Subject: Drive unit to carry shelves in our order warehouses

Hello,

We run warehouses for online orders. Pickers walk most of their shift, and we want to bring the shelves to them. Please design a low, battery-driven unit that drives under a free-standing shelf, lifts it, carries it to a picking station and sets it down. We will have 50,000 a year made under contract and can pay about 6,000 euros each.

The shelves exist. They are 1 m square and weigh up to 570 kg loaded, with the weight up to 80 mm off centre. The underside is 220 mm above the floor, with 750 mm clear between the legs. The feet must come at least 30 mm off the floor within 3 seconds, and a raised shelf must stay up if power fails. The unit must turn on the spot within a 1,050 mm circle while the shelf keeps its heading, and turn a shelf a quarter turn within 2.5 seconds.

It should carry a full shelf at 1.5 m/s and stop within 1.2 m when someone presses a stop button, which must be in reach at both ends. ISO 3691-4 applies. It finds its way by printed codes on the floor and under the middle of each shelf, and must see obstacles whichever way it drives.

The floors are dry, dusty concrete, with joints and dips of up to 10 mm. All wheels must stay down, loaded or empty.

We need 3 hours of work on a charge. Our charging docks touch the left flank with two contacts 110 mm apart and 49 mm above the floor, midway 223 mm ahead of the turning centre. They supply 12 A at 48 V and press with 60 N each.

Our service trolleys take 150 kg. One person should be able to change the battery in 15 minutes.

Regards,
Head of warehouse engineering

---

**1. What the shelf asks**

The shelf weighs 570 × 9.81 = 5.6 kN. At 80 mm off centre it adds a tilting moment of 450 N m. I allow 130 kg for the unit, so 700 kg moves. Everything must pass under 220 mm, so height is the scarcest dimension.

I set the body at 930 × 660 × 197.7 mm. Its ends are arcs of one 465 mm circle about the point between the drive wheels, so it turns within its own length.

**2. Keeping the wheels down on a bad floor**

Two drive wheels stand at mid-length, with a swivel castor at each end. A rigid chassis would lift a wheel over a 10 mm dip.

Sprung drive wheels also lose. Empty, each carries about 290 N. To keep half of that across a 10 mm dip, the spring may have 14.5 N/mm. To take its share of a shelf, about 1.6 kN, it would have to sink 110 mm.

So I hinge the chassis. The front half carries both wheels and one castor, the rear half the other castor. With the table down, the hinge's 3° each way gives 390 × tan 3° = 20 mm at the rear castor. Two light springs, 46 N each, set the balance of the empty unit.

**3. Lifting from two halves that tilt**

Four vertical screws would be simple, but a column fixed to the rear half moves sideways when that half tilts. Its top, 111 mm above the hinge, would shift 6 mm and bind in the lift frame.

Instead, each half carries a rocker on a cross shaft. Two ties join the rockers, four pinned supports stand on them, and two guide links hold the frame fore and aft. The ties pull above the hinge and bring about 58% of a raised shelf onto the drive wheels, where grip is needed.

A 25 mm crank pulls the front rocker through a rod. It turns 189°, from one dead centre to the other, and raises the table 56 mm. At the top the load puts no torque on the crank, so the shelf stays up without power, and the stroke cannot be overrun.

- Mean torque, were the shelf carried all the way: 5.6 kN × 0.056 m / 3.3 rad = 95 N m. I estimate a peak of 191 N m.
- Available: 2.4 N m × 128 × 0.8 = 246 N m.
- A needle bearing round the crank's rim takes the rod's force, which keeps most of it off the reducer. The rod pulls 24 mm beyond the bearing's middle, which leaves up to 13 kN × 24 mm = 312 N m of tilting moment. The lift reducer is ordered without a rating for that: its maker must confirm one before release, or the crank needs a second bearing.

**4. Turning the shelf with the middle left open**

The code under the shelf is at its centre, so a camera must look up there. A central post bearing would stand in its view. I use a four-point ring bearing with a 480 mm raceway and gear teeth on its outer ring. The turning motor hangs beside it from the lift frame and rises with it. Nothing on the table needs current, so there is no slip ring.

A full shelf has an inertia of 570 × (1² + 1²) / 12 = 95 kg m². The drive gives 2.4 × 19 × 224/42 × 0.86 = 209 N m, or 2.2 rad/s². At 90°/s a quarter turn takes 1.7 s before friction.

**5. One motor for four axes**

The price decides this. One 48 V motor serves both wheels, lift and table: 200,000 a year from one set of tools. Wheels and table also share a reducer size.

Direct wheel drive would need 34 N m per wheel, or fourteen of these 2.4 N m motors. A flat 16:1 reducer does it in 45 mm of length.

The motor is 96 mm square. On the wheels' axis at 78 mm it clears the floor plate by 6 mm and the lowered lift frame, which is relieved there, by 11 mm.

- Speed: 3,330 / 16 = 208 rpm on a 156 mm wheel, 1.7 m/s.
- Drive: 2 × 34 / 0.078 = 870 N.
- Stopping: the brakes give 2 × 2.5 × 16 / 0.078 = 1,030 N, or 1.5 m/s².
- Wheel load with the shelf off centre: about 2.6 kN, at most 41 mm from the reducer's bearing. That is 107 N m. A sideways skid, with about 0.6 × 2.6 = 1.6 kN on the tyre, can add 1.6 × 78 = 125 N m, which makes 107 + 125 = 232 N m. A bearing for 150 N m would fall 82 N m short, so the reducers are ordered with one for 250 N m. A grip of 0.7 instead of 0.6 would use that up, so the grip must be measured before release and a stronger bearing ordered if it is higher.

**6. A chassis that carries the shelf to the wheels**

Both bases, the lift frame and the brackets are gravity die-cast in A356. The bases, frame and lift bracket are heat-treated to T6. Pressure die casting is quicker, but trapped gas tends to blister in that treatment, and these pieces need thick girders. Welded steel would need far more labour per unit.

A beam 12 mm wide and up to 48 mm deep runs from wheel to wheel. Girders 8 mm thick lead to the hinge; most other ribs are 4 mm.

Links and bell cranks are forged C45, and pins are 42CrMo4 in dry bushes. The most loaded link is the lift rod, at an estimated 13 kN, or 43 MPa on its 20 × 15 mm bush.

The supports stand only 123 mm apart across the unit. A shelf 80 mm off centre therefore loads one side with 5.6 × (80 + 61.5) / 123 = 6.4 kN and pulls the other up with 5.6 × (80 − 61.5) / 123 = 0.8 kN, which the pinned links can take. Even if one support took a whole side, leaning 32° as the shelf leaves the floor, it would carry 6.4 / cos 32° = 7.5 kN. That is about 45 MPa in its 24 × 7 mm bar, 25 MPa on its bush, and 7.5 kN × 8.5 mm = 64 N m, or 111 MPa, in its 18 mm pin. Both steels yield above 300 MPa.

**7. Power, stopping and sight**

The 48 V, 30 Ah pack fills the rear right corner outside the turntable, so it lifts straight out. Brass contacts sit in the left skirt, on a plate backed by ledges of the base.

Two like servo boards each run one wheel and one other axis. Each stop button has two contacts: one drops the main contactor, the other the motor drivers and brake supply. The brakes then close.

Two cameras read the codes and one looks out of each end. The end cameras act only through the computer, so a fault could let the unit run into someone. Each end needs a safety-rated person detector wired to the stop circuit, which costs room and money. The battery leads cross between the halves near the power board. The turning motor's leads cross beside the hinge axis and hang free up to the frame. No body cover carries a wire.

**Making**

- Gravity die-cast A356, then milled: bases, brackets, lift frame, table.
- Pressure die-cast A380: motor shields and covers, computer lid.
- Extruded and bored: motor housings, pivot blocks.
- Forged: links, bell cranks, lift crank, pinion.
- Headed and ground: pins.
- Moulded PC-ABS: covers, dish, cap, panels.
- Bought: motor windings and rotors, brakes, encoders, reducers, bearings, castors, battery, cameras.

**Assembly**

1. Fit castors, ballast and hinge bushes.
2. Slide the halves together; press in the hinge pins; fit springs and straps.
3. Build the gearmotors on the bench; bolt down wheel and lift drives on hollow dowels.
4. Bolt down the rockers; pin rod, ties and guide links.
5. Fit boards, cameras, dock and panels; lay all harnesses but the turning motor's.
6. Build frame, bearing, turning drive and table as a unit; lower it, pin it and lay its motor's leads.
7. Fit battery, dish, cap and covers.

For a battery change: table down, two cover screws, three pack screws, two plugs.

**Check against the brief**

- Fit under the shelf: met, 197.7 of 220 mm high and 661 of 750 mm wide over the charging contacts.
- Turning circle: met, 930 of 1,050 mm.
- Feet off the floor: to be tested; 56 − 22 = 34 mm by geometry, less sag and the tilt of an off-centre shelf. These may take only 4 mm and must be worked out; if they take more, the linkage needs a longer stroke.
- Lift time: met by calculation, 189° at 90°/s = 2.1 s, which leaves 0.9 of the 3 s for speeding up and slowing down.
- Shelf stays up without power: met at the top dead centre; part-way, the brake holds 2.5 × 128 = 320 N m against the estimated 191 N m.
- 570 kg, 80 mm off centre: to be tested. By calculation the supports and their pins hold; the wheel reducers' bearings depend on the grip. The lift frame's cast lugs have only about 7 mm of metal above the supports' upper pins, and must be tested for fatigue.
- Heading and quarter turn: to be tested; 1.7 s calculated.
- Speed: met by calculation, 1.7 m/s against 1.5 m/s.
- Stop: to be tested; 0.8 m from 1.5 m/s plus reaction time.
- Stop buttons: one at each end, but about 115 mm in from the edge of a carried shelf; reach to be tested. ISO 3691-4: missed without safe person detection; the rest to be tested.
- Codes and obstacles: to be tested.
- Dust: to be tested; reducers and ring bearing are sealed, but the floor camera's bare lens needs a window or regular cleaning.
- Floor: not shown with the table down. Both drive wheels in a 10 mm dip ask 2 × 10 = 20 mm at the rear castor; the hinge gives 20.4 mm, which casting tolerances can use up, so its stops must allow more travel. To be tested with a shelf raised.
- Three hours: to be tested, and the main risk. I estimate 3.5 h from 30 Ah, but that needs very dense cells. An ordinary pack in this space holds 15 to 18 Ah, about 2 h, and would miss. The pack must hold the full 30 Ah, as 30 × 3 / 3.5 = 26 Ah would leave nothing for ageing or a wrong estimate; if none fits, would charging between jobs do?
- Docks: met for position, with contacts 110 mm apart, 49 mm up and midway 223 mm ahead; contact under 60 N to be tested.
- Mass: 130 kg estimated, within 150; to be weighed.
- Battery change: to be tested.
- Price: not costed; quotes must be set against your 6,000 euros before release. The shared motor, shared reducer size and cast bases serve it.

Smaller trade-offs: the light strips on the tail have no lamp behind them, and faint sink marks may show over the panels' feet.

Open points, not yet worked into the model that follows:

- Person detectors: no release before they are settled. Still to be worked out are a type that fits the height and the price, its place and free view at each end, and its wiring to the stop circuit.
- Battery: no release before a maker offers the pack or you accept charging between jobs.
- Chassis hinge: its stops must allow more than 3° each way, and the room round the tilting half must be checked for that.
- Lift reducer: no release before its maker confirms the 312 N m of tilting moment or the crank has a second bearing.

design.py (build123d, millimetres) builds the pieces and their assembly, and ends with product, the parts list, where each made piece names the folder of its shop programs. Its other words: bodies: what moves as one, the first standing still; joins: how the copies of a body hold; joints: a tree, each at 0 in the pose drawn; stops: copies that meet at the end of a range; loops: pins that close a linkage; couples: gears, screws, belts and cables; rolls: how it runs on the floor; springs: their two ends; order: each copy with the way it comes from, and how far; show: about six seconds of the product at work; along: threaded on before the wire is fixed; carries: the load of its use; yearly: how many are made in a year; spec: the ratings, loads, sizes and flows of such a product; drives: what moves each axis; tools: tool points with their payload; unit: two parts of one bought reducer or screw; harnesses: wires and cables with their ends, holds and runs, cut to length; tolerances: datums, sizes and fits that matter, by piece. Part 1 of 4:

FILE: design.py
"""Warehouse shelf-lifting drive unit. The front half (-x) carries the wheels and the lift drive, the hinged rear half (+x) the battery."""

import functools
import math

from build123d import *


def tan(angle):
    return math.tan(math.radians(angle))


def polar(radius, angle, about=(0, 0)):
    return about[0] + radius * math.cos(math.radians(angle)), about[1] + radius * math.sin(math.radians(angle))


def circle_of(d, count, first=0, about=(0, 0)):
    return [polar(d / 2, first + k * 360 / count, about) for k in range(count)]


def corners_of(dx, dy, about=(0, 0)):
    return [(about[0] + i * dx, about[1] + j * dy) for i in SIDES for j in SIDES]


def swung(x, y, angle):
    return polar(y, angle + 90, polar(x, angle))


SIDES = (-1, 1)  # left, right
THREADS = {3: (2.5, 0.5), 4: (3.3, 0.7), 5: (4.2, 0.8), 6: (5, 1), 8: (6.8, 1.25)}  # ISO coarse: tap drill, pitch
CLEAR = {3: 3.4, 4: 4.5, 5: 5.5, 6: 6.6, 8: 9}  # ISO 273 medium
DRAFT, STOCK, SEAT_STOCK, LEAD_IN = 1.5, 0.5, 1.2, 0.5  # castings: draft, least machining stock on walls and on seats; chamfer of bores
FORGE_DRAFT, FORGE_STOCK = 7, 1
SHUT_OFF, ROOT_R = 3, 0.8  # lean of faces on which a die's halves meet; fillet at the roots of moulded ribs, bosses and feet

# Body
HEIGHT, BODY_R, HALF_W, CORNER_R = 197.7, 465, 330, 45
BELLY, FLOOR, SKIRT_Z, SKIRT_WALL, SKIN_DRAFT = 16, 24, 66, 5, 1
SKIRT_RAMP = (110, 145)
CREASE_Z, BAND_LEAN, SHOULDER_R = 170, 30, 6
DECK_Z, DECK_FALL, OPENING_R = 196, 2, 299
COVER_WALL, SEAM = 4, 9
WHEEL_D, WHEEL_W, WHEEL_Y, RIM_D, DISH_D, PULLER_R, ARCH_R = 156, 36, 291, 142, 100, 41, 82
WEB_T, WEB_HOLES, WEB_HOLE_D = 13, [polar(end * 37, side * 24) for end in SIDES for side in SIDES], 5
AXLE_Z = WHEEL_D / 2
VENT_R, SCOOP_R, SCOOP_Z, SCOOP_DEPTH = 110, 155, (107, 162), 4.5
FRONT_SCOOP = [(-200, 280), (-322, 84), (-430, 86, 14), (-404, 176, 150), (-320, 262, 150)]
REAR_SCOOP = [(436, 84, 7), (406, 176, 200), (368, 246, 1.5), (378, 158, 60)]
CAP_OPENING = [(116, -260), (166, -310, 4), (318, -310, 20), (358, -266, 20), (358, -184, 8), (293, -184, 12), (249, -140)]
CAP_OUTLINE = [(126, -260), (173, -307, 5), (311, -307, 18), (348, -266, 18), (348, -188, 6), (287, -188, 12), (239, -140)]
CAP_SCREW, CAP_WALL, CAP_SEAT_Z, CAP_HOLE_D = (283, -268), 3, 184, 28
COVER_SCREWS = [(-332, -51), (-332, 51), (300, -152), (300, 152)]
COVER_SEAT_Z, SEAT_T, COVER_WASHER_T, WELL_D, PILLAR_L = 186, 3, 1.6, 13, 80
BUTTON_X, BUTTON_Z = 232, 74  # the notch in the right flank, behind which the battery has its on/off button
OPENING_BEVEL, LIP_X, LIP_INSET, LIP_T, BED_DEPTH = (6, 2), (-8, 7), 5.5, 3, 0.5
DECK_BED, DECK_BED_R = [(344, 184, 6), (314, 191, 20), (283, 187, 20), (240, 148), (114, 264), (142, 306, 8), (314, 306, 12), (337, 284, 12)], 316
FLANK_BED, HATCH_U, HATCH_TOP, HATCH_GRIP_Z = (-296, -166, 104, 160), (-104, 97), 166, 116
SKIRT_NOTCH, SKIRT_NOTCH_H = (432, 470, 127, 149), 2.5

# Corner panels, sensors and dock
PANEL_ANGLE, PANEL_WALL, PANEL_GAP = 26, 2.5, 0.3
PANEL_HEEL, PANEL_TOE, PANEL_TIP, PANEL_PEAK = 95, -84, -96, 170
PANEL_SLOPE = (PANEL_PEAK - AXLE_Z) / (PANEL_HEEL - 3 - PANEL_TIP)
PANEL_PROPS = (-40, 10, 50)
PANEL_FEET, PANEL_SCREW_R, PANEL_FOOT_Z, FOOT_T = (-45, 35), 420, 70, 3
POCKET_X, STOP_AT = 444, (60, 122)
LAMPS, LAMP_Z, LAMP_D, LAMP_SCREWS, LAMP_BOARD_X = (-6, 14, 34), 94, 13, (-26, 54), 433
SENSOR_SCREW, SENSOR_Z = (398, 22), 108
TAIL_HALF, TAIL_FACE, TAIL_BACK, TAIL_WIDEST, TAIL_CHEEK, LENS_Z, LENS_D, WINDOW_Z = 38, 462.5, 418, 442, 447, 152, 30, 122
TAIL_WINDOWS, TAIL_EYES, EYE_Z = [(-9, 11, 6), (7, 14, 11)], (-17, 0, 17), 180
WINDOW_BED = (-19, 19, 111, 131)
GUIDE_OUTLINE, GUIDE_T = [(7, 103), (33, 103, 5), (33, 133), (29, 133), (29, 107, 1.5), (7, 107)], 1.2
NOSE_HALF, NOSE_TOP, NOSE_POCKET_X, NOSE_WINDOW = 54, 154, 450, (32, 119, 139)
NOSE_TAB = (7, 10)
DOCK_X, DOCK_L, DOCK_Z, DOCK_FACE = -223, 154, 32, 329
CONTACT_PITCH, CONTACT_Z, CONTACT_D, CONTACT_GRIP = 110, 49, 20, 7
DOCK_FEET, DOCK_SCREW_Y, DOCK_FOOT_Z, DOCK_T = (-22, 22), 312, 36, 3
DOCK_LEDGE, DOCK_LEDGE_TOP = (64, 86), 64

# Chassis
SPLIT_X, SPLIT_GAP, TONGUE_X, TONGUE_HALF = 76, 5, 153, 90
HINGE_Z, HINGE_TRAVEL, HINGE_PIN_D, HINGE_PIN_L, HINGE_BUSH_D = 38, 3, 16, 52, 18
ARM_Y, ARM_W, ARM_TIP, ARM_TOP = 111.5, 29, -36, 56
ARM_STEP_X, ARM_ROOT_TOP, PIN_MOUTH_Y, PIN_LAND = 148, 48, ARM_Y + 25.2, 10
TUNNEL_W, TUNNEL_ROOF, TUNNEL_TOP = 31.4, 62, 67
STOP_LUG_X, STOP_LUG_Y, STOP_LUG_TOP = 90, (134, 157), 31
SPRING_AT, SPRING_Z, SPRING_D, SPRING_WIRE, SPRING_FITTED, SPRING_FREE = (112, 140), 36, 24, 2.2, 32, 40  # 46 N each, which takes 53 N off the drive wheels
SPRING_BOSS_D, PRELOAD_SCREW_L, PIN_SCREW_Y = SPRING_D + 13, 30, ARM_Y + 20.5
STRAP_ANGLE, STRAP_HOLES, STRAP_Z, STRAP_W, STRAP_T = 20, (52, 74, 96), 76, 30, 12
STRAP_ENDS = (-107, 18)
WELL_MOUTH, WELL_ROOF, WELL_TOP, CAMERA_SCREWS, CAMERA_LENS_D = (66, 73), (33, 47), 66, corners_of(21, 14), 28
CASTER_AT, CASTER_D, CASTER_TRAIL, CASTER_SEAT_Z, DOME_TOP, CASTER_HOLE = (390, 60), 75, 20, 96, 103, 20.5
DOME_WEB = (polar(455, 4.6), polar(455, 12.9))  # between a dome and the skirt
BALLAST_OUTLINE, BALLAST_TOP = [(318, -122, 10), (428, -122, 10), (445, -24, 10), (318, -24, 10)], 76
BALLAST_SCREWS, BALLAST_SPRUE, BALLAST_SPRUE_D = [(340, -100), (410, -95), (368, -52)], (396, -62), 30
BAY_SIZE, BAY_AT = (228, 154), (204, 242, 26)
# The pack fills the corner outside the turntable, so that it lifts straight out with the table down
BATTERY_X, BATTERY_Y, BATTERY_TOP, BATTERY_R, BATTERY_NOTCH, BATTERY_EAR_Z = (115, 318), (165, 319), 182, 295, (272, 197), 46
BATTERY_SCREWS = [(279, 154), (329, 270), (104, 298)]
RIB_T, RIB_Z, FEED_RIB_T, FEED_RIB_Z = 4, 45, 12, 29
GIRDER_T, GIRDER_Z = 8, 54
CROSS_BEAM_X, CROSS_BEAM_HALF, CROSS_BEAM_T, CROSS_BEAM_Z = -61, 259, 12, 64

# Motor and reducers: z along the shaft, 0 at the motor's face
MOTOR_SQ, MOTOR_CORNER, MOTOR_L, MOTOR_SCREWS = 96, 5, 94, circle_of(115, 4, 45)
LEAD_NOTCH_H = 27
SHIELD_T, HOUSING_L, HOUSING_THREAD, STATOR_D, WINDING_D, STACK_L, ROTOR_D = 5, 52, 18, 85, 78, 26, 50
STACK_Z, WINDING_ENDS = -28, (-51, -9)  # the leads leave the longer winding head, behind the iron
MOTOR_PILOT_D, MOTOR_PILOT_L, SHIELD_SCREWS, SHIELD_THREAD = 80, 3, [(43, 27), (-43, -27)], 8
BEARING_BORE, BEARING_D, BEARING_W, BEARING_LIP, WAVE_T = 15, 32, 9, 1.5, 1.5  # 6002
BRAKE_D, BRAKE_L, BRAKE_SCREWS, ENCODER_D, ENCODER_SCREWS = 70, 18, circle_of(60, 3, 60), 36, circle_of(46, 2, 90)
MOTOR_BACK = -2 * SHIELD_T - HOUSING_L
BRAKE_END = MOTOR_BACK - BRAKE_L
GLAND_D, GLAND_Z, BRAKE_LEAD_Z, ENCODER_LEAD_Z = 16, -47, MOTOR_BACK - 9, BRAKE_END - 4
INPUT_D, INPUT_FLAT, INPUT_SCREW_Z, BRAKE_SEAT_D, BRAKE_FLAT = 14, 6, 14, 12, 5
SHAFT_FLATS = [(INPUT_FLAT, 3, 19), (BRAKE_FLAT, BRAKE_END, MOTOR_BACK - 2)]
REDUCER_D, FLANGE_T, REDUCER_L, OUTPUT_D, HUB_L = 90, 10, 45, 30, 28
TYRE_GROOVE, TYRE_GROOVE_D = (5, 11), 136
KEY_W, KEYWAY_TO = 8, 18.3  # DIN 6885 for a 30 mm shaft
LIFT_REDUCER_L, LIFT_PILOT_L, LIFT_FLANGE_L = 97, 7, 5
WHEEL_RATIO, LIFT_RATIO, TABLE_RATIO = 16, 128, 19
BRACKET_T, EAR_T, SPOT_D, LIFT_EAR_T, LIFT_SPOT_D, LIFT_COLLAR_L = 8, 10, 16, 19, 14, 34
WHEEL_EARS, LIFT_EARS, LIFT_EAR_DROP = (64, (22, 7)), (50, (43, 69)), 34  # screws across and along the axis; the first pair has hollow dowels

# Lift: x and z of its pins with the table down. Each load arm and its support are a knee, which the rod pulls nearly straight.
# The ties pull above the chassis hinge and so bring 58% of a raised pod onto the drive wheels.
ROCKER_X, ROCKER_Z, LOAD_ARM, TIE_ARM, LOAD_ANGLE, ARM_SPREAD = (-160, 190), 72, 50, 48, 13, 45
SUPPORT_L, SUPPORT_LEAN, LONG_L, ROD_L, CRANK_R = 86, 39.6, 140, 105, 25
TIE_L = ROCKER_X[1] - ROCKER_X[0]
LINK_BARS = {SUPPORT_L: (24, 7), LONG_L: (30, 14), ROD_L: (23, 14), TIE_L: (18, 13)}  # width, thickness; the supports pass the ends of the ties' pins
LINK_W, EYE_D, LUG_W, LINK_PLAY = 16, 36, 20, 0.5
PIN_D, SPIGOT_D, BUSH_D, BUSH_L = 20, 18, 23, 15  # ISO 3547 bush
PIN_CONE, SPACER_D, SPACER_WALL = (PIN_D - SPIGOT_D) / 2, 25, 2.3
CLIP_GROOVE_D, CLIP_GROOVE_W, CLIP_MARGIN, CRANK_WASHER_T = 17, 1.5, 1.5, 1.5  # DIN 471 18
CRANK_Y, GUIDE_Y = 70, 161  # inner face of the bell cranks, outer face of the guide lugs
LAYER = LINK_W + 2 * LINK_PLAY
LOW_PINS = [polar(LOAD_ARM, LOAD_ANGLE, (x, ROCKER_Z)) for x in ROCKER_X]
TIE_PINS = [polar(TIE_ARM, LOAD_ANGLE + ARM_SPREAD, (x, ROCKER_Z)) for x in ROCKER_X]
TOP_PINS = [polar(SUPPORT_L, 90 + SUPPORT_LEAN, at) for at in LOW_PINS]
BELL_EYES = [(LOAD_ARM, 0), polar(TIE_ARM, -ARM_SPREAD)]
ROD_SLOPE = math.degrees(math.asin((TIE_PINS[0][1] - AXLE_Z) / (ROD_L + CRANK_R)))
CRANK_AT, CRANK_PIN = (polar(-reach, ROD_SLOPE, TIE_PINS[0]) for reach in (ROD_L + CRANK_R, ROD_L))
CRANK_SPAN, FOLDED = math.dist(CRANK_AT, (ROCKER_X[0], ROCKER_Z)), ROD_L - CRANK_R
TOP_SLOPE = math.degrees(math.acos((CRANK_SPAN ** 2 + FOLDED ** 2 - TIE_ARM ** 2) / (2 * CRANK_SPAN * FOLDED)) - math.asin((AXLE_Z - ROCKER_Z) / CRANK_SPAN))
LIFT_TURN = round(180 + TOP_SLOPE - ROD_SLOPE, 1)  # from one dead centre to the other
CRANK_D, CRANK_T, NEEDLE_W = 73, 30, 25  # the crank's rim is the raceway of a needle bearing NK 73/25
NEEDLE_PLAY = 0.3  # end play of its outer ring, so that the reducer seats on its flange
BRACKET_BORE_L = LIFT_PILOT_L + NEEDLE_W + NEEDLE_PLAY
CRANK_DOWEL, *CRANK_SCREWS = circle_of(46, 6)
CRANK_PILOT_D, CRANK_DOWEL_D, CRANK_DOWEL_HOLE, CRANK_DOWEL_L, CRANK_SINK = 16, 8, 8.1, 8, 9
CRANK_FACE_Y = -(CRANK_Y + LUG_W)
LIFT_FACE_Y = CRANK_FACE_Y + CRANK_T + LIFT_FLANGE_L
GUIDE_ROOT, GUIDE_SLOPE, TOWER_TOP, TOWER_CHEEK = (-318, 130), 11.3, 160, 9
GUIDE_END = polar(LONG_L, -GUIDE_SLOPE, GUIDE_ROOT)
END_SWITCHES = [polar(44, angle, GUIDE_ROOT) for angle in (-28, 28)]  # the right guide link covers one at each end of its swing
END_SWITCH_Y = GUIDE_Y + LAYER - LINK_PLAY  # 1 from the link
BLOCK_Y, BLOCK_L, BLOCK_DROP, BLOCK_SCREW, BLOCK_EAR = 90.5, 34, 20, 26, 14
SLEEVE_D, SLEEVE_SINK, BLOCK_THREAD, BEAM_Y, BEAM_STEPS = 10, 6, 23, (-119, -102), [(-214, 41), (-198, 50)]
BLOCK_GIRDER_Y = BLOCK_Y + BLOCK_L / 2
TOWER_GIRDER, WHEEL_GIRDER = [(GUIDE_ROOT[0] + 8, 148), (-40, 132)], [(SPLIT_X - 7, y) for y in (136, 262)]
CRADLE_WEB = (-213, -172, -142, -90)  # joins the lift bracket's posts to the pivot block's and to the left girder
DOME_GIRDER_TO, DOME_GIRDER_Z = (-CASTER_AT[0], -112), 42  # two girders join the lift bracket's front posts to the caster dome
SLEEVE_SLIP_D, SLEEVE_POSITION = 10.04, 0.06  # the dowels stand in 10 H7 in the bases, and what is set on them has 10 D7; position zone of these seats
SHAFT_D, SHAFT_END, KEY_AT = 55, 110, CRANK_Y + LUG_W / 2

# Turntable
TABLE_R, TABLE_IN_R, TABLE_T, PAD_T, PADS, PAD_GAP = 287, 231, 7, 3, 12, 3
PAD_STUDS, STUD_D = [polar(r, side * 11) for r in (240, 279) for side in SIDES], 6
MODULE, GEAR_TEETH, PINION_TEETH, BACKLASH, PINION_W = 2.5, 224, 42, 0.15, 14
PINION_ANGLE = -48
WASHER_D, WASHER_T = 40, 5
PINION_AT = polar(MODULE * (GEAR_TEETH + PINION_TEETH) / 2, PINION_ANGLE)
SLEW_IN_R, RACE_R, SLEW_PILOT_R, SLEW_H, SLEW_RING_H, SLEW_STEP, TABLE_LIP = 220, 240, 270, 25, 19, 2, 3
INNER_SCREWS, OUTER_SCREWS = circle_of(459, 12, 15), circle_of(501, 12, 15)
TABLE_Z = HEIGHT - PAD_T - TABLE_T
SLEW_Z = TABLE_Z - SLEW_H
FRAME_Z, FRAME_T, FRAME_TABS = 134, 8, corners_of(104, 180)
RUNNER_W, RUNNER_H, RUNNER_CUT = 19, 14, SLEW_IN_R - 15
TABLE_SKIRT_H, TABLE_SKIRT_W, TABLE_SKIRT_T = 43, 24, 2
SKIRT_MOUTH, SKIRT_SCREW_R, SKIRT_SCREWS = 9, 274, [180 + 55.5 * k for k in range(-3, 4)]  # degrees from the pinion
DISH_R, DISH_Z, DISH_RIM, DISH_WALL, DISH_FLAT_R, FUNNEL_R, FUNNEL_Z = 228, 195, 10, 3, 182, (74, 60), 168
DISH_SCREWS, DISH_MARKS = ([polar(r, angle) for angle in (180, -46, 46)] for r in (207, 222))
DISH_BED, DISH_HOLE_D = (96, 180, 71), 7  # ISO 273 coarse
DISH_CUPS = [(-170, -122), (-170, 122), (165, -102), (165, 102)]

# Boards
BOARD_T, BOARD_Z = 1.6, 28
SERVO_SIZE, SERVO_AT, SERVO_HOLES = (160, 100), (-188, 250), [(x, y) for x in (-75, 0, 75) for y in (-45, 45)]
AXIS_X, PHASE_PLUG, PLUG_PEGS = 36, (-2.65, 22), (8.02, -3.175)  # Molex Mega-Fit 76829
POWER_SIZE, POWER_AT, POWER_HOLES = (66, 156), (112, 0), [(x, y) for x in (-28, 28) for y in (-73, 0, 73)]
MAIN_SIZE, MAIN_Z, MAIN_HOLES, MAIN_TIE = (150, 120), 94, corners_of(50, 32), (67, 51)
LAMP_SIZE = (92, 24)
RESISTOR_AT, RESISTOR_HOLES, RESISTOR_TAG = (-190, 167), [(-19.85, -10.7), (19.85, 10.7)], (34, 9)  # 50 W aluminium housing
GAP_PAD, PAD_SQUEEZE, PROCESSOR, PROCESSOR_AT, PROCESSOR_PAD_T = (134, 16, 2), 0.4, (17, 17, 2), (-41, 0), 1
LID_SIZE, LID_Z, LID_T, FIN_H = (164, 134), 142, 4, 12
LID_RIM, WINDOW_D, WINDOW_T, WINDOW_SEAT = 4, 34, 2, 12.5
LID_LEG = LID_Z - MAIN_Z - BOARD_T

PLUGS = {  # nets from pin 1 on; # stands for the number of the axis or camera
    "battery": ("GND", "BAT"), "battery data": ("CANH", "CANL", "GND"), "charger": ("GND", "CHARGE"), "drive supply": ("GND", "+48V"),
    "power link": ("+12V", "GND", "STOP_A", "CANH", "CANL", "+12V", "GND", "MAIN_COIL", "PRE_COIL"),
    "bus": ("+12V", "GND", "CANH", "CANL", "ENABLE", "STOP_A", "STOP_A1", "STOP_B1"),
    "rear panel": ("+12V_A", "LAMP", "+12V_A", "STOP_A1", "+12V_B", "STOP_B1"), "front panel": ("+12V_A", "LAMP", "STOP_A1", "STOP_A", "STOP_B1", "ENABLE"), "lamp": ("+12V_A", "LAMP"),
    "phases": ("U#", "V#", "W#"), "brake": ("+12V_D", "BRAKE#"), "encoder": ("+5V", "GND", "A#", "B#"), "dump resistor": ("DUMP", "+48V"),
    "end switches": ("+12V_A", "GND", "END1", "+12V_A", "GND", "END2"), "camera": ("+5V", "DM#", "DP#", "GND")}

# Tie mounts: x, y, height of the seat, heading of the bundle
FRONT_TIES = {"left supply 1": (30, -72, 42, 0), "left supply 2": (-86, -110, 54, 90), "left supply 3": (-150, -182, 40, 0),
              "right supply 1": (30, 72, 42, 0), "right supply 2": (-86, 110, 54, 90), "right supply 3": (-150, 182, 40, 0),
              "turn 1": (24, -141, 70, 0), "turn 2": (-44, -141, 70, 0), "turn 3": (-140, -154, 56, 0), "lift 1": (-372, 166, 64, 90), "lift 2": (-312, 240, 80, 10),
              "nose 0": (-122, 12, 31, 0), "nose 1": (-196, 12, 31, 0), "nose 2": (-332, 12, 31, 0),
              "dock 1": (-99, -225, 50, 90), "dock 2": (-98, -283, 56, 75), "dock 3": (-223, -309, 54, 0)}
REAR_TIES = {"tail": (312, -6, 96, 0), "panel 1": (228, 22, 100, 0), "panel 2": (286, 60, 96, 60), "panel 3": (329, 126, 90, 70), "battery": (186, 174, 62, 15)}
FRAME_TIE = (250, -184, 104, 0)

# Posts with a tapped hole: x, y, top, thread
PANEL_SCREWS = [swung(PANEL_SCREW_R, side * u, side * PANEL_ANGLE) for side in SIDES for u in PANEL_FEET]
SENSOR_SCREWS = [(SENSOR_SCREW[0], side * SENSOR_SCREW[1]) for side in SIDES]
WHEEL_FACE_Y = WHEEL_Y - REDUCER_L + FLANGE_T
WHEEL_POSTS = [(i * WHEEL_EARS[0], side * (WHEEL_FACE_Y + along), AXLE_Z, 8) for side in SIDES for i in SIDES for along in WHEEL_EARS[1]]
LIFT_POSTS = [(CRANK_AT[0] + i * LIFT_EARS[0], LIFT_FACE_Y - along, AXLE_Z - LIFT_EAR_DROP, 8) for i in SIDES for along in LIFT_EARS[1]]
BLOCK_POSTS = [[(x + i * BLOCK_SCREW, side * (BLOCK_Y + BLOCK_L / 2), ROCKER_Z - BLOCK_DROP, 8) for side in SIDES for i in SIDES] for x in ROCKER_X]
STRAP_POSTS = [(*polar(-back, side * STRAP_ANGLE, (SPRING_AT[0], side * SPRING_AT[1])), STRAP_Z, 8) for side in SIDES for back in STRAP_HOLES]
BOARD_POSTS = [(SERVO_AT[0] + x, side * SERVO_AT[1] + y, BOARD_Z, 3) for side in SIDES for x, y in SERVO_HOLES] + [(POWER_AT[0] + x, y, BOARD_Z, 3) for x, y in POWER_HOLES]
DOCK_POSTS = [(DOCK_X + u, -DOCK_SCREW_Y, DOCK_FOOT_Z, 4) for u in DOCK_FEET]
RESISTOR_POSTS = [(RESISTOR_AT[0] + x, side * RESISTOR_AT[1] + y, BOARD_Z, 3) for side in SIDES for x, y in RESISTOR_HOLES]
END_POSTS = [(x, y, PANEL_FOOT_Z, 4) for x, y in PANEL_SCREWS] + [(x, y, SENSOR_Z, 5) for x, y in SENSOR_SCREWS]
PILLAR_POSTS = [(x, y, COVER_SEAT_Z - PILLAR_L, 6) for x, y in COVER_SCREWS]
FRONT_SEATS, REAR_SEATS = WHEEL_POSTS + LIFT_POSTS + BLOCK_POSTS[0], BLOCK_POSTS[1]  # their tops are milled
BRACKET_DOWELS = (WHEEL_POSTS + LIFT_POSTS)[::2]
FRONT_POSTS = STRAP_POSTS + BOARD_POSTS + DOCK_POSTS + PILLAR_POSTS[:2] + [(x, y, MAIN_Z, 4) for x, y in MAIN_HOLES] + [(-x, -y, z, d) for x, y, z, d in END_POSTS]
REAR_POSTS = END_POSTS + PILLAR_POSTS[2:] + [(x, y, BATTERY_EAR_Z, 6) for x, y in BATTERY_SCREWS]
FRAME_POSTS = [(x, y, COVER_SEAT_Z, 6) for x, y in DISH_SCREWS] + [(*CAP_SCREW, CAP_SEAT_Z, 6)]
FRAME_SEATS = [(x, y, SLEW_Z, 8) for x, y in INNER_SCREWS]
SKIRT_TAPS = [(*polar(SKIRT_SCREW_R, PINION_ANGLE + angle), FRAME_Z + FRAME_T, 5) for angle in SKIRT_SCREWS]
WELL_TAPS = [(x, y, WELL_TOP, 3) for x, y in CAMERA_SCREWS]
TAP_DEPTH = {3: 7, 4: 12, 5: 14, 6: 14, 8: 19}


# ---------------------------------------------------------------- sketches and features

def outline(*corners):
    """A face through corners (x, y) or (x, y, radius)."""
    face = Face(Wire.make_polygon([corner[:2] for corner in corners]))
    for corner in corners:
        if len(corner) > 2 and corner[2]:
            face = face.fillet_2d(corner[2], [face.vertices().sort_by_distance((*corner[:2], 0))[0]])
    return face


def oblong(x0, x1, y0, y1, radius=0):
    return outline((x0, y0, radius), (x1, y0, radius), (x1, y1, radius), (x0, y1, radius))


def disc(d, at=(0, 0)):
    return Face(Wire.make_circle(d / 2, Plane((*at, 0))))


def slot(a, b, width):
    with BuildSketch() as sketch:
        SlotCenterPoint(((a[0] + b[0]) / 2, (a[1] + b[1]) / 2), b, width)
    return sketch.face()


def prism(face, z0, z1, lean=0):
    """The face at z0, drawn to z1; its sides lean in by that angle on the way."""
    solid = Solid.extrude(Pos(0, 0, z0) * face, (0, 0, z1 - z0))
    if lean:
        sides = [side for side in solid.faces() if abs(side.normal_at().Z) < 0.5]
        solid = solid.draft(sides, Plane((0, 0, z0), z_dir=(0, 0, z1 - z0)), lean)
    return solid


def prism_x(face, x0, x1, lean=0):
    """The same along x, from a face drawn in y and z."""
    return Plane.YZ.location * prism(face, x0, x1, lean)


def prism_y(face, y0, y1, lean=0):
    """The same along y, from a face drawn in x and z."""
    return Plane.XZ.location * prism(face, -y0, -y1, lean)


def turned(*profile):
    """A solid of revolution about z through (r, z) or (r, z, radius)."""
    return Solid.revolve(Plane.XZ.location * outline(*profile), 360, Axis.Z)


def rod(d, z0, z1, at=(0, 0), lean=0):
    return prism(disc(d, at), z0, z1, lean)


def tube(d, bore, z0, z1):
    return turned((bore / 2, z0), (d / 2, z0), (d / 2, z1), (bore / 2, z1))


def seat(d, z0, z1, at=(0, 0), lead=LEAD_IN):
    """A bore from z0 with a lead-in at its mouth z1."""
    back = math.copysign(lead, z1 - z0)
    return Pos(*at) * turned((0, z0), (d / 2, z0), (d / 2, z1 - back), (d / 2 + lead, z1), (0, z1))


def seat_y(d, y0, y1, at, lead=LEAD_IN):
    """The same along y, at (x, z)."""
    return Plane.XZ.location * seat(d, -y0, -y1, at, lead)


def countersink(top, at=(0, 0), d=8):
    """For an ISO 10642 screw, with its hole."""
    head, hole = 1.125 * d, CLEAR[d] / 2
    return Pos(*at, top) * turned((0, 0), (head, 0), (hole, hole - head), (hole, -12), (0, -12))


def tapped(x, y, top, d, depth=None):
    """A thread from the top down, with the drilled hole under it."""
    (core, pitch), depth = THREADS[d], depth or TAP_DEPTH[d]
    end = -depth - 2 * pitch
    return Pos(x, y, top) * turned((0, 0), (d / 2, 0), (d / 2, -depth), (core / 2, -depth), (core / 2, end), (0, end - core / 2 * tan(20)))


def standing(face, top, foot=FLOOR - 1):
    """A cast wall or boss with that face as its top."""
    return prism(face, top, foot, -DRAFT)


def post(x, y, top, d, foot=FLOOR - 1):
    return standing(disc(2 * d + 1, (x, y)), top, foot)


def rib(a, b, top=RIB_Z, foot=FLOOR - 1):
    return standing(slot(a, b, RIB_T), top, foot)


def girder(a, b, top=GIRDER_Z, thick=GIRDER_T):
    """A rib that carries the pod to the wheels."""
    return standing(slot(a, b, thick), top)


def feed_rib(a, b):
    """A low, wide rib through which a post's root is fed from a riser while it freezes."""
    return standing(slot(a[:2], b[:2], FEED_RIB_T), FEED_RIB_Z)


def root_core(at):
    """Cores out the root of a post that stands far from any riser."""
    return rod(7, BELLY, FLOOR, at[:2], 8)


def both(*shapes):
    """Each shape and its mirror image on the other flank."""
    return [*shapes, *(shape.mirror(Plane.XZ) for shape in shapes)]


def join(*shapes):
    add(shapes)


def cut(*shapes):
    add(shapes, mode=Mode.SUBTRACT)


def keep(shape):
    add(shape, mode=Mode.INTERSECT)


# ---------------------------------------------------------------- the skin

def plan(inset):
    """Two arcs of one circle between straight flanks."""
    with BuildSketch() as sketch:
        Circle(BODY_R - inset, align=Align.CENTER)
        Rectangle(2 * (HALF_W - inset), 2 * BODY_R + 2, mode=Mode.INTERSECT)
        fillet(sketch.vertices(), CORNER_R - inset)
    return sketch.face().rotate(Axis.Z, 90)


def lean_in(z):
    return (z - BELLY) * tan(SKIN_DRAFT)


def deck_z(radius):
    return DECK_Z - (radius - OPENING_R) * tan(DECK_FALL)


def under_deck(drop):
    return turned((0, 0), (500, 0), (500, deck_z(500) - drop), (200, deck_z(200) - drop), (0, deck_z(200) - drop)).rotate(Axis.Z, 90)


def end_wall(inset):
    """All that lies inside the round wall of an end."""
    return rod(2 * (BODY_R - inset), BELLY, HEIGHT, lean=SKIN_DRAFT).rotate(Axis.Z, 180)


@functools.cache
def skin(inset=0):
    """The body's outer shape, or what lies so far inside it."""
    crease = CREASE_Z - inset * tan(BAND_LEAN / 2)
    with BuildPart() as body:
        join(prism(plan(inset), BELLY, crease, SKIN_DRAFT), prism(plan(inset + lean_in(crease)), crease, HEIGHT + 5, BAND_LEAN))
        keep(under_deck(inset))
        shoulder = [edge for edge in body.edges() if edge.bounding_box().min.Z > crease + 5 and min(math.hypot((edge @ t).X, (edge @ t).Y) for t in (0, 1)) > 250]
        fillet(shoulder, max(SHOULDER_R - inset, 2))
    return body.solid()


@functools.cache
def below_covers():
    """All under the line on which the covers stand: high by the wheels and between the corner panels."""
    with BuildPart() as dip:
        add(prism_y(outline((SKIRT_RAMP[0], AXLE_Z), (SKIRT_RAMP[1], SKIRT_Z), (520, SKIRT_Z), (520, AXLE_Z)), 0, 420))
        keep(prism_x(outline((PANEL_TIP, AXLE_Z), (PANEL_TOE, SKIRT_Z), (420, SKIRT_Z), (420, AXLE_Z)), 0, 700).rotate(Axis.Z, PANEL_ANGLE))
    with BuildPart() as below:
        add(prism(oblong(-500, 500, -400, 400), 0, AXLE_Z))
        cut(*both(dip.solid(), dip.solid().mirror(Plane.YZ)))
    return below.solid()


def arches():
    return both(prism_y(disc(2 * ARCH_R, (0, AXLE_Z)), WHEEL_Y - 2, HALF_W + 5))


def panel_outline(gap=0, hand=1):
    """A corner panel seen from outside, its heel toward the corner."""
    top = [(PANEL_HEEL - gap, SKIRT_Z + gap), (PANEL_HEEL - 3 - gap, PANEL_PEAK - 1.6 * gap, 24 - gap)]
    toe = [(PANEL_TIP + 2 * gap, AXLE_Z), (PANEL_TOE + gap, SKIRT_Z + gap)] if gap else [(PANEL_TIP - 20 / PANEL_SLOPE, AXLE_Z - 20), (PANEL_HEEL + 1, AXLE_Z - 20)]
    return outline(*[(hand * u, *rest) for u, *rest in top + toe])


def nose_outline(gap=0):
    (tab, rise), top = NOSE_TAB, NOSE_TOP - gap
    half = [(NOSE_HALF - gap, AXLE_Z + (gap or -1)), (NOSE_HALF - 5 - gap, top, 10), (tab + 0.5 - gap, top), (tab - gap, top + rise, 3)]
    return outline(*half, *[(-y, *rest) for y, *rest in half[::-1]])


def tail_outline(gap=0):
    """The tail sensor from above."""
    half = [(TAIL_BACK + gap, TAIL_HALF - 5 - gap, 9 - gap), (TAIL_WIDEST, TAIL_HALF - gap), (BODY_R + 5, TAIL_HALF - gap - (0.4 if gap else 0))]
    return outline(*half, *[(x, -y, *radius) for x, y, *radius in half[::-1]])


def vent_outline(width, inset=0):
    """Part of a ring round the wheel, from the vent outward."""
    with BuildSketch() as sketch:
        add(oblong(0, 200, SCOOP_Z[0] + inset, SCOOP_Z[1] - inset))
        add(disc(2 * (VENT_R + inset + width), (0, AXLE_Z)), mode=Mode.INTERSECT)
        add(disc(2 * (VENT_R + inset), (0, AXLE_Z)), mode=Mode.SUBTRACT)
    return sketch.face()


@functools.cache
def flank_scoop():
    """The ramp and slit that let air in beside a wheel: rear half, right flank."""
    flank = HALF_W - lean_in(sum(SCOOP_Z) / 2)
    rise = SCOOP_DEPTH / (SCOOP_R - VENT_R)
    ramp = turned((0, 300), (200, 300), (200, flank + (200 - SCOOP_R) * rise), (90, flank + (90 - SCOOP_R) * rise), (0, flank - 8))
    with BuildPart() as scoop:
        add(prism_y(vent_outline(65), HALF_W, HALF_W - 12, 3))
        cut(Plane((0, 0, AXLE_Z), (-1, 0, 0), (0, 1, 0)).location * ramp)
        add(prism_y(vent_outline(4.5, 1), HALF_W, HALF_W - 14, 2))
    return scoop.solid()


def screw_well(at, floor):
    return rod(WELL_D, floor + SEAT_T, HEIGHT + 3, at, -5)


def screw_boss(at, floor):
    return rod(WELL_D + 5, floor, HEIGHT + 3, at, -5)


def deck_scoop(end, wall=0):
    """A shallow ramp in the deck; with a wall, the bulge under it."""
    face = outline(*(REAR_SCOOP if end > 0 else FRONT_SCOOP))
    with BuildPart() as scoop:
        add(prism(Face(face.outer_wire().offset_2d(wall)) if wall else face, 178, HEIGHT + 2, -4))
        if end > 0:
            cut(prism_x(outline((60, 170), (280, 170), (280, 195 - wall), (60, 186 - wall)), 300, 470))
        else:
            cut(turned((0, 170), (470, 170), (470, 182 - wall), (320, 197.5 - wall), (0, 197.5 - wall)))
    return scoop.solid()


def cover_screws(end):
    return [at for at in COVER_SCREWS if at[0] * end > 0]


def deck_bed():
    """A sunk field in the rear deck, across from the motor cap."""
    with BuildPart() as bed:
        add(prism(outline(*DECK_BED), 185, HEIGHT))
        cut(rod(2 * DECK_BED_R, 180, HEIGHT), under_deck(BED_DEPTH))
    return bed.solid()


def lip_zone():
    """Where the front cover reaches under the seam."""
    back, tip = LIP_X
    return prism_y(outline((back + 2.5, 0), (tip + 2.5, 0), (tip, HEIGHT), (back, HEIGHT)), -400, 400)


def opening_bevel():
    run, drop = OPENING_BEVEL
    return turned((0, DECK_Z - 1.2 * drop), (OPENING_R - 0.2 * run, DECK_Z - 1.2 * drop), (OPENING_R + 4 * run, DECK_Z + 3 * drop), (0, DECK_Z + 3 * drop)).rotate(Axis.Z, 90)


@functools.cache
def cover_outside(end):
    """The front (-1) or rear (1) half of the skin, with the hollows of its deck."""
    with BuildPart() as outside:
        add(skin())
        cut(prism_y(outline((end * (SEAM / 2 - 2), 0), (end * SEAM / 2, HEIGHT), (-end * 500, HEIGHT), (-end * 500, 0)), -400, 400))
        cut(*both(deck_scoop(end)), *[screw_well(at, COVER_SEAT_Z) for at in cover_screws(end)])
        cut(opening_bevel())
        if end > 0:
            cut(deck_bed())
        else:
            add(skin(LIP_INSET) & lip_zone())
    return outside.solid()


def panel_prop(u):
    """A rib of the cover that reaches down behind a corner panel's upper edge and takes a blow on the stop button."""
    edge = AXLE_Z + (u - PANEL_TIP) * PANEL_SLOPE
    face = math.sqrt((BODY_R - lean_in(edge) - PANEL_WALL - 0.5) ** 2 - (abs(u) + 1) ** 2)
    return prism(oblong(face - 12, face, u - 0.9, u + 0.9), edge - 5, HEIGHT, -0.6)


@functools.cache
def cover_inside(end):
    """The room under a cover, and all its openings."""
    backing = prism(outline((end * 62, 326), (end * 68, 322), (end * 108, 322), (end * 150, 326)), SCOOP_Z[0] - 4, 185, -SKIN_DRAFT)
    ribs = [prism(slot(polar(end * 312, angle), polar(end * 458, angle), 2), 180, HEIGHT, -0.8) for angle in ((-7, 7) if end > 0 else (-4, 4))]
    corner, props = Rot(0, 0, PANEL_ANGLE + (0 if end > 0 else 180)), [panel_prop(u) for u in PANEL_PROPS]
    with BuildPart() as room:
        add(skin(COVER_WALL))
        cut(*both(*[corner * prop for prop in props]))
        cut(*both(deck_scoop(end, COVER_WALL), backing), *[screw_boss(at, COVER_SEAT_Z) for at in cover_screws(end)], *ribs)
        if end < 0:
            cut(lip_zone() - skin(LIP_INSET + LIP_T))
    notches = both(corner * (prism_x(panel_outline(), 440, 480) - props).solid())
    if end > 0:
        notches += [prism(tail_outline(), HEIGHT, SKIRT_Z, -0.5), prism(outline(*CAP_OPENING), HEIGHT + 2, 183, -2),
                    prism_y(outline((BUTTON_X - 5, 60), (BUTTON_X + 5, 60), (BUTTON_X + 4, 82, 3), (BUTTON_X - 4, 82, 3)), 320, 335)]
    else:
        notches += [prism_x(nose_outline(), -450, -480)]
    return [room.solid(), below_covers(), rod(2 * OPENING_R, HEIGHT + 4, 180, lean=-2), *arches(), *notches,
            *[rod(CLEAR[6], 180, HEIGHT, at) for at in cover_screws(end)]]


def cover_scoops(end):
    return both(flank_scoop() if end > 0 else flank_scoop().mirror(Plane.YZ))


def label_beds():
    """Sunk fields for the number labels on the front cover's flanks."""
    return both((prism_y(oblong(*FLANK_BED, 3), HALF_W - 6, HALF_W + 1) - skin(BED_DEPTH)).solid())


def hatch_seam():
    """The seam and finger dent of the hatch round the front number panel. The hatch is part of the cover"""
    heel, toe = (-BODY_R * math.sin(math.asin(u / BODY_R) - math.radians(PANEL_ANGLE)) for u in HATCH_U)
    with BuildSketch() as seam:
        add(oblong(toe - 1.2, heel + 1, SKIRT_Z - 10, HATCH_TOP + 1.2, 6))
        add(disc(18, (toe, HATCH_GRIP_Z)))
        add(oblong(toe, heel, SKIRT_Z - 9, HATCH_TOP, 5), mode=Mode.SUBTRACT)
    return (prism_x(seam.face(), -340, -BODY_R) - end_wall(1)).solid()


def cover(end):
    with BuildPart() as shell:
        add(cover_outside(end))
        cut(*cover_inside(end))
        cut(*cover_scoops(end))
        if end < 0:
            cut(*label_beds(), hatch_seam())
    return shell.part


def make_front_cover():
    return cover(-1)


def make_rear_cover():
    return cover(1)


def cap_body(inset=0):
    face = outline(*CAP_OUTLINE)
    with BuildPart() as body:
        add(prism(Face(face.outer_wire().offset_2d(-inset)) if inset else face, HEIGHT + 2, FRAME_Z + FRAME_T - inset, -0.6))
        keep(under_deck(1 + inset))
        if inset:
            fillet(body.faces().sort_by(Axis.Z)[-1].edges(), inset / 2)
    return body.solid()


def cap_outside():
    with BuildPart() as outside:
        add(cap_body())
        cut(screw_well(CAP_SCREW, CAP_SEAT_Z))
    return outside.solid()


def make_motor_cap():
    """Rises with the table; its hole lets a key reach the pinion's screw."""
    with BuildPart() as room:
        add(cap_body(CAP_WALL))
        cut(screw_boss(CAP_SCREW, CAP_SEAT_Z))
        fillet(room.edges(Select.NEW), ROOT_R)
    with BuildPart() as cap:
        add(cap_outside())
        cut(room.solid(), rod(2 * OPENING_R - 10, HEIGHT, FRAME_Z, lean=-SHUT_OFF))
        cut(rod(CAP_HOLE_D, HEIGHT, 180, PINION_AT, -2), rod(CLEAR[6], 180, HEIGHT, CAP_SCREW))
    return cap.part


def dish_bed():
    """The sunk field of the rating label."""
    inner, outer, half = DISH_BED
    floor = [(r, DISH_Z - BED_DEPTH - 3 * (DISH_FLAT_R - r) / (DISH_FLAT_R - FUNNEL_R[0])) for r in (inner, outer)]
    return turned(*floor, (outer, HEIGHT), (inner, HEIGHT)) & prism(oblong(-DISH_R, 0, -half, half), FUNNEL_Z, HEIGHT)


def dish_cup(at, wall=0):
    """A round hollow in the dish; with a wall, the bulge under it."""
    cup = rod(21 + wall, DISH_Z - 8 - wall, HEIGHT, at, -8)
    return cup.fillet(DISH_WALL / 2 + wall, cup.edges().group_by(Axis.Z)[0])


def dish_outside():
    top = [(DISH_R, DISH_Z - DISH_RIM), (DISH_R - 0.4, DISH_Z, 2), (DISH_FLAT_R, DISH_Z), (FUNNEL_R[0], DISH_Z - 3, 6), (FUNNEL_R[1], FUNNEL_Z)]
    with BuildPart() as outside:
        add(turned(*top, (DISH_R + 1, FUNNEL_Z)))
        cut(*[screw_well(at, COVER_SEAT_Z) for at in DISH_SCREWS], *[dish_cup(at) for at in DISH_CUPS])
        cut(dish_bed(), *[rod(4, DISH_Z - BED_DEPTH, HEIGHT, at, -10) for at in DISH_MARKS])
    return outside.solid()


def make_dish():
    under = [(DISH_R + 5, DISH_Z - DISH_RIM), (DISH_R - DISH_WALL, DISH_Z - DISH_RIM), (DISH_R - DISH_WALL - 0.3, DISH_Z - DISH_WALL, ROOT_R), (DISH_FLAT_R, DISH_Z - DISH_WALL, 100),
             (FUNNEL_R[0] + 1.8, DISH_Z - 3 - DISH_WALL, 3), (FUNNEL_R[1] + 2.9, FUNNEL_Z - 1), (DISH_R + 5, FUNNEL_Z - 1)]
    with BuildPart() as room:
        add(turned(*under))
        cut(*[screw_boss(at, COVER_SEAT_Z) for at in DISH_SCREWS], *[dish_cup(at, DISH_WALL) for at in DISH_CUPS])
        fillet(room.edges(Select.NEW), ROOT_R)
        cut(*[prism(slot(polar(84, angle), polar(190, angle), 1.5), DISH_Z - 12, HEIGHT, -0.8) for angle in range(15, 360, 30)])  # ribs
        fillet(room.edges(Select.NEW), ROOT_R)
    with BuildPart() as dish:
        add(dish_outside())
        cut(room.solid(), *[rod(DISH_HOLE_D, 180, HEIGHT, at) for at in DISH_SCREWS])
    return dish.part


# ---------------------------------------------------------------- panels, sensor bezels and dock: all look toward +x

def roots(part):
    """The inside corners that the last feature has made."""
    return part.edges(Select.NEW).filter_by(lambda edge: edge.bounding_box().max.X < BODY_R)


def foot(root, screw_x, y, z, thread):
    """A slotted tab that reaches in to a post of the base."""
    tip, taper = screw_x - 6, 0.5
    thin = 6 * tan(taper)
    with BuildPart() as tab:
        add(prism_x(oblong(y - 9, y + 9, z + thin, z + FOOT_T - thin), tip, root, -taper))
        half = CLEAR[thread] / 2
        cut(prism(outline((tip - 1, y - half - 0.2), (screw_x + half, y - half, half - 0.2), (screw_x + half, y + half, half - 0.2), (tip - 1, y + half + 0.2)), z - 2, z + 6))
    return tab.solid()


def panel_blank(hand):
    with BuildPart() as blank:
        add(prism_x(panel_outline(PANEL_GAP, hand), 440, 470))
        cut(end_wall(PANEL_WALL))
        join(*[foot(470, PANEL_SCREW_R, hand * u, PANEL_FOOT_Z, 4) for u in PANEL_FEET])
        fillet(roots(blank), ROOT_R)
    return blank.solid()


def make_number_panel():
    with BuildPart() as panel:
        add(panel_blank(-1))
        keep(end_wall(0))
    return panel.part


def pocket(face, floor, wall=0):
    """A drafted hollow in a panel; with a wall, the bulge behind it."""
    hollow = prism_x(Face(face.outer_wire().offset_2d(wall)) if wall else face, floor - wall, 470, -6)
    return hollow.fillet(PANEL_WALL / 2 + wall, hollow.edges().group_by(Axis.X)[0])


def lamp_pocket(wall=0):
    return pocket(outline((80, 82, 6), (79, 151, 17), (-58, 82, 4)), POCKET_X, wall)


def make_light_panel():
    back = POCKET_X - PANEL_WALL
    with BuildPart() as panel:
        add(panel_blank(1))
        add(lamp_pocket(PANEL_WALL))
        fillet(roots(panel), PANEL_WALL / 2)
        join(*[prism_x(disc(6.2, (u, LAMP_Z)), LAMP_BOARD_X, back + 1, -1) for u in LAMP_SCREWS])
        keep(end_wall(0))
        cut(lamp_pocket(), prism_x(disc(16.2, STOP_AT), back - 1, POCKET_X + 1))  # IEC 60947-5-1 16 mm panel hole
        cut(*[prism_x(disc(LAMP_D + 0.4, (u, LAMP_Z)), back - 1, POCKET_X + 1) for u in LAMPS])
        cut(*[prism_x(disc(2.3, (u, LAMP_Z)), LAMP_BOARD_X, back + 0.3) for u in LAMP_SCREWS])
    return panel.part


def make_lamp_lens():
    """Three hollow studs on one strip."""
    studs = [(u - LAMPS[1], 0) for u in LAMPS]
    with BuildPart() as lens:
        add(prism(slot(studs[0], studs[-1], LAMP_D + 5), -2, 0, 2))
        join(*[Pos(*at) * turned((0, 0), (LAMP_D / 2, 0), (LAMP_D / 2 - 0.2, 5, 2), (0, 5)) for at in studs])
        cut(*[rod(LAMP_D - 4, -2, 3, at, 2) for at in studs])
    return lens.part


def tail_body(inset=0):
    """The tail sensor's hood: upright face, leaning band, and a top that follows the deck."""
    face, crease = TAIL_FACE - inset, CREASE_Z - inset * tan(BAND_LEAN / 2)
    top = deck_z(450) + 0.3 - inset
    side = [(400, AXLE_Z + 1 - inset - (face - 400) * tan(SHUT_OFF)), (face, AXLE_Z + 1 - inset), (face, crease), (face - (top - crease) * tan(BAND_LEAN), top, SHOULDER_R - inset), (400, top + 50 * tan(DECK_FALL))]
    return prism_y(outline(*side), -50, 50)


def tail_room():
    half = TAIL_HALF - PANEL_GAP - PANEL_WALL
    with BuildPart() as room:
        add(tail_body(PANEL_WALL))
        keep(prism(outline((390, -half - 0.8), (470, -half + 0.4), (470, half - 0.4), (390, half + 0.8)), 60, HEIGHT))
        fillet(room.edges(Select.NEW), PANEL_WALL / 2)
    return room.solid()


def behind_cheeks():
    """All behind the hood's cheeks, which run out to its roof in a gusset."""
    roof = deck_z(TAIL_WIDEST) - PANEL_WALL
    return prism_y(outline((350, 40), (TAIL_CHEEK, 40), (TAIL_CHEEK, roof - 5), (TAIL_WIDEST, roof), (TAIL_WIDEST, 230), (350, 230)), -70, 70)


def tail_sinks():
    """The three eyes with the hollow that links them, and the beds of the windows and the light guides."""
    with BuildSketch() as brow:
        add([slot((TAIL_EYES[0], EYE_Z), (TAIL_EYES[-1], EYE_Z), 5), *[disc(12, (y, EYE_Z)) for y in TAIL_EYES]])
    (tip, low), (_, high) = GUIDE_OUTLINE[0], GUIDE_OUTLINE[-1]
    with BuildSketch() as bed:
        add(Face(outline(*GUIDE_OUTLINE).outer_wire().offset_2d(0.15)))
        add(oblong(tip - 0.7, tip + 1, low - 0.15, high + 0.15))  # room for the guide's gate mark
    return [*[prism_x(disc(9, (y, EYE_Z)), 448, 470, -1) for y in TAIL_EYES], (prism_x(brow.face(), 448, 470) - tail_body(BED_DEPTH)).solid(),
            prism_x(oblong(*WINDOW_BED, 2), TAIL_FACE - BED_DEPTH, 470), *both(prism_x(bed.face(), TAIL_FACE - 0.8, 470))]

def make_tail_bezel():
    with BuildPart() as hood:
        add(tail_body())
        keep(prism(tail_outline(PANEL_GAP), 60, HEIGHT))
        cut(tail_room(), tail_body(PANEL_WALL) & behind_cheeks())
        join(*[foot(TAIL_FACE - 2, x, y, SENSOR_Z, 5) for x, y in SENSOR_SCREWS])
        fillet(roots(hood), ROOT_R)
        add(prism_x(disc(LENS_D + 5, (0, LENS_Z)), TAIL_FACE - 1, TAIL_FACE + 1.2, 10))
        cut(prism_x(disc(LENS_D + 0.6, (0, LENS_Z)), 455, 470), *tail_sinks())
        cut(*[prism_x(oblong(y - w / 2, y + w / 2, WINDOW_Z - h / 2, WINDOW_Z + h / 2, 1.5), 455, 470) for y, w, h in TAIL_WINDOWS])
    return hood.part


def make_light_guide():
    # No lamp stands behind it
    with BuildPart() as guide:
        extrude(outline(*GUIDE_OUTLINE), GUIDE_T / 2, both=True)
    return guide.part


def nose_pocket(wall=0):
    return pocket(oblong(-42, 42, SENSOR_Z + FOOT_T, NOSE_TOP - 9, 6), NOSE_POCKET_X, wall)


def make_nose_bezel():
    half, low, high = NOSE_WINDOW
    with BuildPart() as bezel:
        add(prism_x(nose_outline(PANEL_GAP), 450, 470))
        cut(end_wall(PANEL_WALL))
        add(nose_pocket(PANEL_WALL))
        fillet(roots(bezel), PANEL_WALL / 2)
        join(*[foot(470, x, y, SENSOR_Z, 5) for x, y in SENSOR_SCREWS])
        keep(end_wall(0))
        cut(nose_pocket(), prism_x(oblong(-half, half, low, high, 4), NOSE_POCKET_X - 4, NOSE_POCKET_X + 1))
    return bezel.part


def dock_outline(gap=0):
    top = SKIRT_Z - (gap or -1)
    return outline((gap + 2 - DOCK_L / 2, DOCK_Z + gap, 5), (DOCK_L / 2 - 2 - gap, DOCK_Z + gap, 5), (DOCK_L / 2 - gap, top), (gap - DOCK_L / 2, top))


def ledge_face(z):
    """How far out the drafted ledges behind the dock plate stand at that height."""
    return DOCK_FACE - DOCK_T - (z - DOCK_Z) * tan(DRAFT)


def make_dock_plate():
    """A pad behind each end lies on a ledge of the base, which takes the charger's push."""
    low, high = DOCK_Z + 8, DOCK_LEDGE_TOP - 1
    contacts = [(side * CONTACT_PITCH / 2, CONTACT_Z) for side in SIDES]
    with BuildPart() as plate:
        add(prism_x(dock_outline(PANEL_GAP), DOCK_FACE, DOCK_FACE - DOCK_T, 2))
        join(*both(prism_y(outline((DOCK_FACE - 2, low), (ledge_face(low), low), (ledge_face(high), high), (DOCK_FACE - 2, high)), DOCK_LEDGE[0] + 1, DOCK_LEDGE[0] + 9)))
        join(*[prism_x(disc(13, at), DOCK_FACE - 2, DOCK_FACE - CONTACT_GRIP, 2) for at in contacts])
        join(*[foot(DOCK_FACE - 2, DOCK_SCREW_Y, u, DOCK_FOOT_Z, 4) for u in DOCK_FEET])
        cut(*[prism_x(disc(6.2, at), DOCK_FACE, DOCK_FACE - CONTACT_GRIP, -1) for at in contacts])
    return plate.part


def contact_profile():
    return [(0, -22), (2.4, -22), (3, -21.4), (3, 0), (CONTACT_D / 2, 0), (CONTACT_D / 2, 1.5), (CONTACT_D / 2 - 0.5, 2), (0, 2)]


def make_charging_contact():
    with BuildPart() as stud:
        add(turned(*contact_profile()))
    return stud.part


# ---------------------------------------------------------------- chassis

def caster_well():
    return Pos(*CASTER_AT) * turned((0, BELLY), (66, BELLY), (64.7, 50, 10), (52, 72, 10), (51, CASTER_SEAT_Z, 4), (0, CASTER_SEAT_Z)).rotate(Axis.Z, 180)


def skirt_notches():
    return both(prism(oblong(*SKIRT_NOTCH), BELLY, BELLY + SKIRT_NOTCH_H, 30))


def tub(reach):
    """Floor, skirt and caster dome of the half toward +x, over that outline."""
    dome = Pos(*CASTER_AT) * turned((0, FLOOR - 1), (71, FLOOR - 1), (69.8, 52, 12), (57, 74, 6), (56, DOME_TOP, 6), (0, DOME_TOP)).rotate(Axis.Z, 180)
    with BuildPart() as half:
        add(prism(plan(0), BELLY, AXLE_Z + 1, SKIN_DRAFT))
        room = prism(plan(SKIRT_WALL), AXLE_Z + 1, FLOOR, DRAFT)
        cut(room.fillet(3, room.edges().group_by(Axis.Z)[0]))
        keep(below_covers())
        keep(prism(reach, BELLY, AXLE_Z + 1, DRAFT))
        add(dome & end_wall(2))
        add(standing(slot(*DOME_WEB, 14), 62) & end_wall(2.5))
        join(*both(rib(polar(BODY_R - 18, 41), polar(BODY_R - 7.5, 41), SKIRT_Z + 8)))  # the cover drops over these
    return half.solid()


def mirrored_outline(*half):
    return outline(*half, *[(x, -y, *radius) for x, y, *radius in half[::-1]])


def frustum(mouth, roof, z0, z1, radius):
    with BuildPart() as shape:
        loft([Pos(0, 0, z) * oblong(-x, x, -y, y) for (x, y), z in ((mouth, z0), (roof, z1))], ruled=True)
        fillet([edge for edge in shape.edges() if edge.bounding_box().size.Z > 1], radius)
    return shape.solid()


def front_hollows():
    """What is cored from below: caster well, camera well, the tunnels of the hinge arms and the notches of the skirt."""
    inner, outer = ARM_Y - TUNNEL_W / 2 + STOCK, ARM_Y + TUNNEL_W / 2 - STOCK
    tunnel = outline((ARM_TIP - 5, inner, 8), (44, inner), (60, inner - 4), (SPLIT_X + 3, inner - 4), (SPLIT_X + 3, outer + 7), (60, outer + 4), (44, outer), (ARM_TIP - 5, outer, 8))
    mouth = prism(oblong(ARM_TIP - 10, SPLIT_X + 2.5, inner - 4, outer + 6), BELLY, TUNNEL_ROOF, SHUT_OFF)
    return [caster_well().rotate(Axis.Z, 180), frustum(WELL_MOUTH, WELL_ROOF, BELLY, WELL_TOP - 5, 10), rod(CAMERA_LENS_D + 2, WELL_TOP, WELL_TOP - 6, lean=-3),
            *both(prism(tunnel, BELLY, TUNNEL_ROOF, DRAFT) & mouth), *[notch.mirror(Plane.YZ) for notch in skirt_notches()], root_core(FRONT_TIES["dock 3"])]
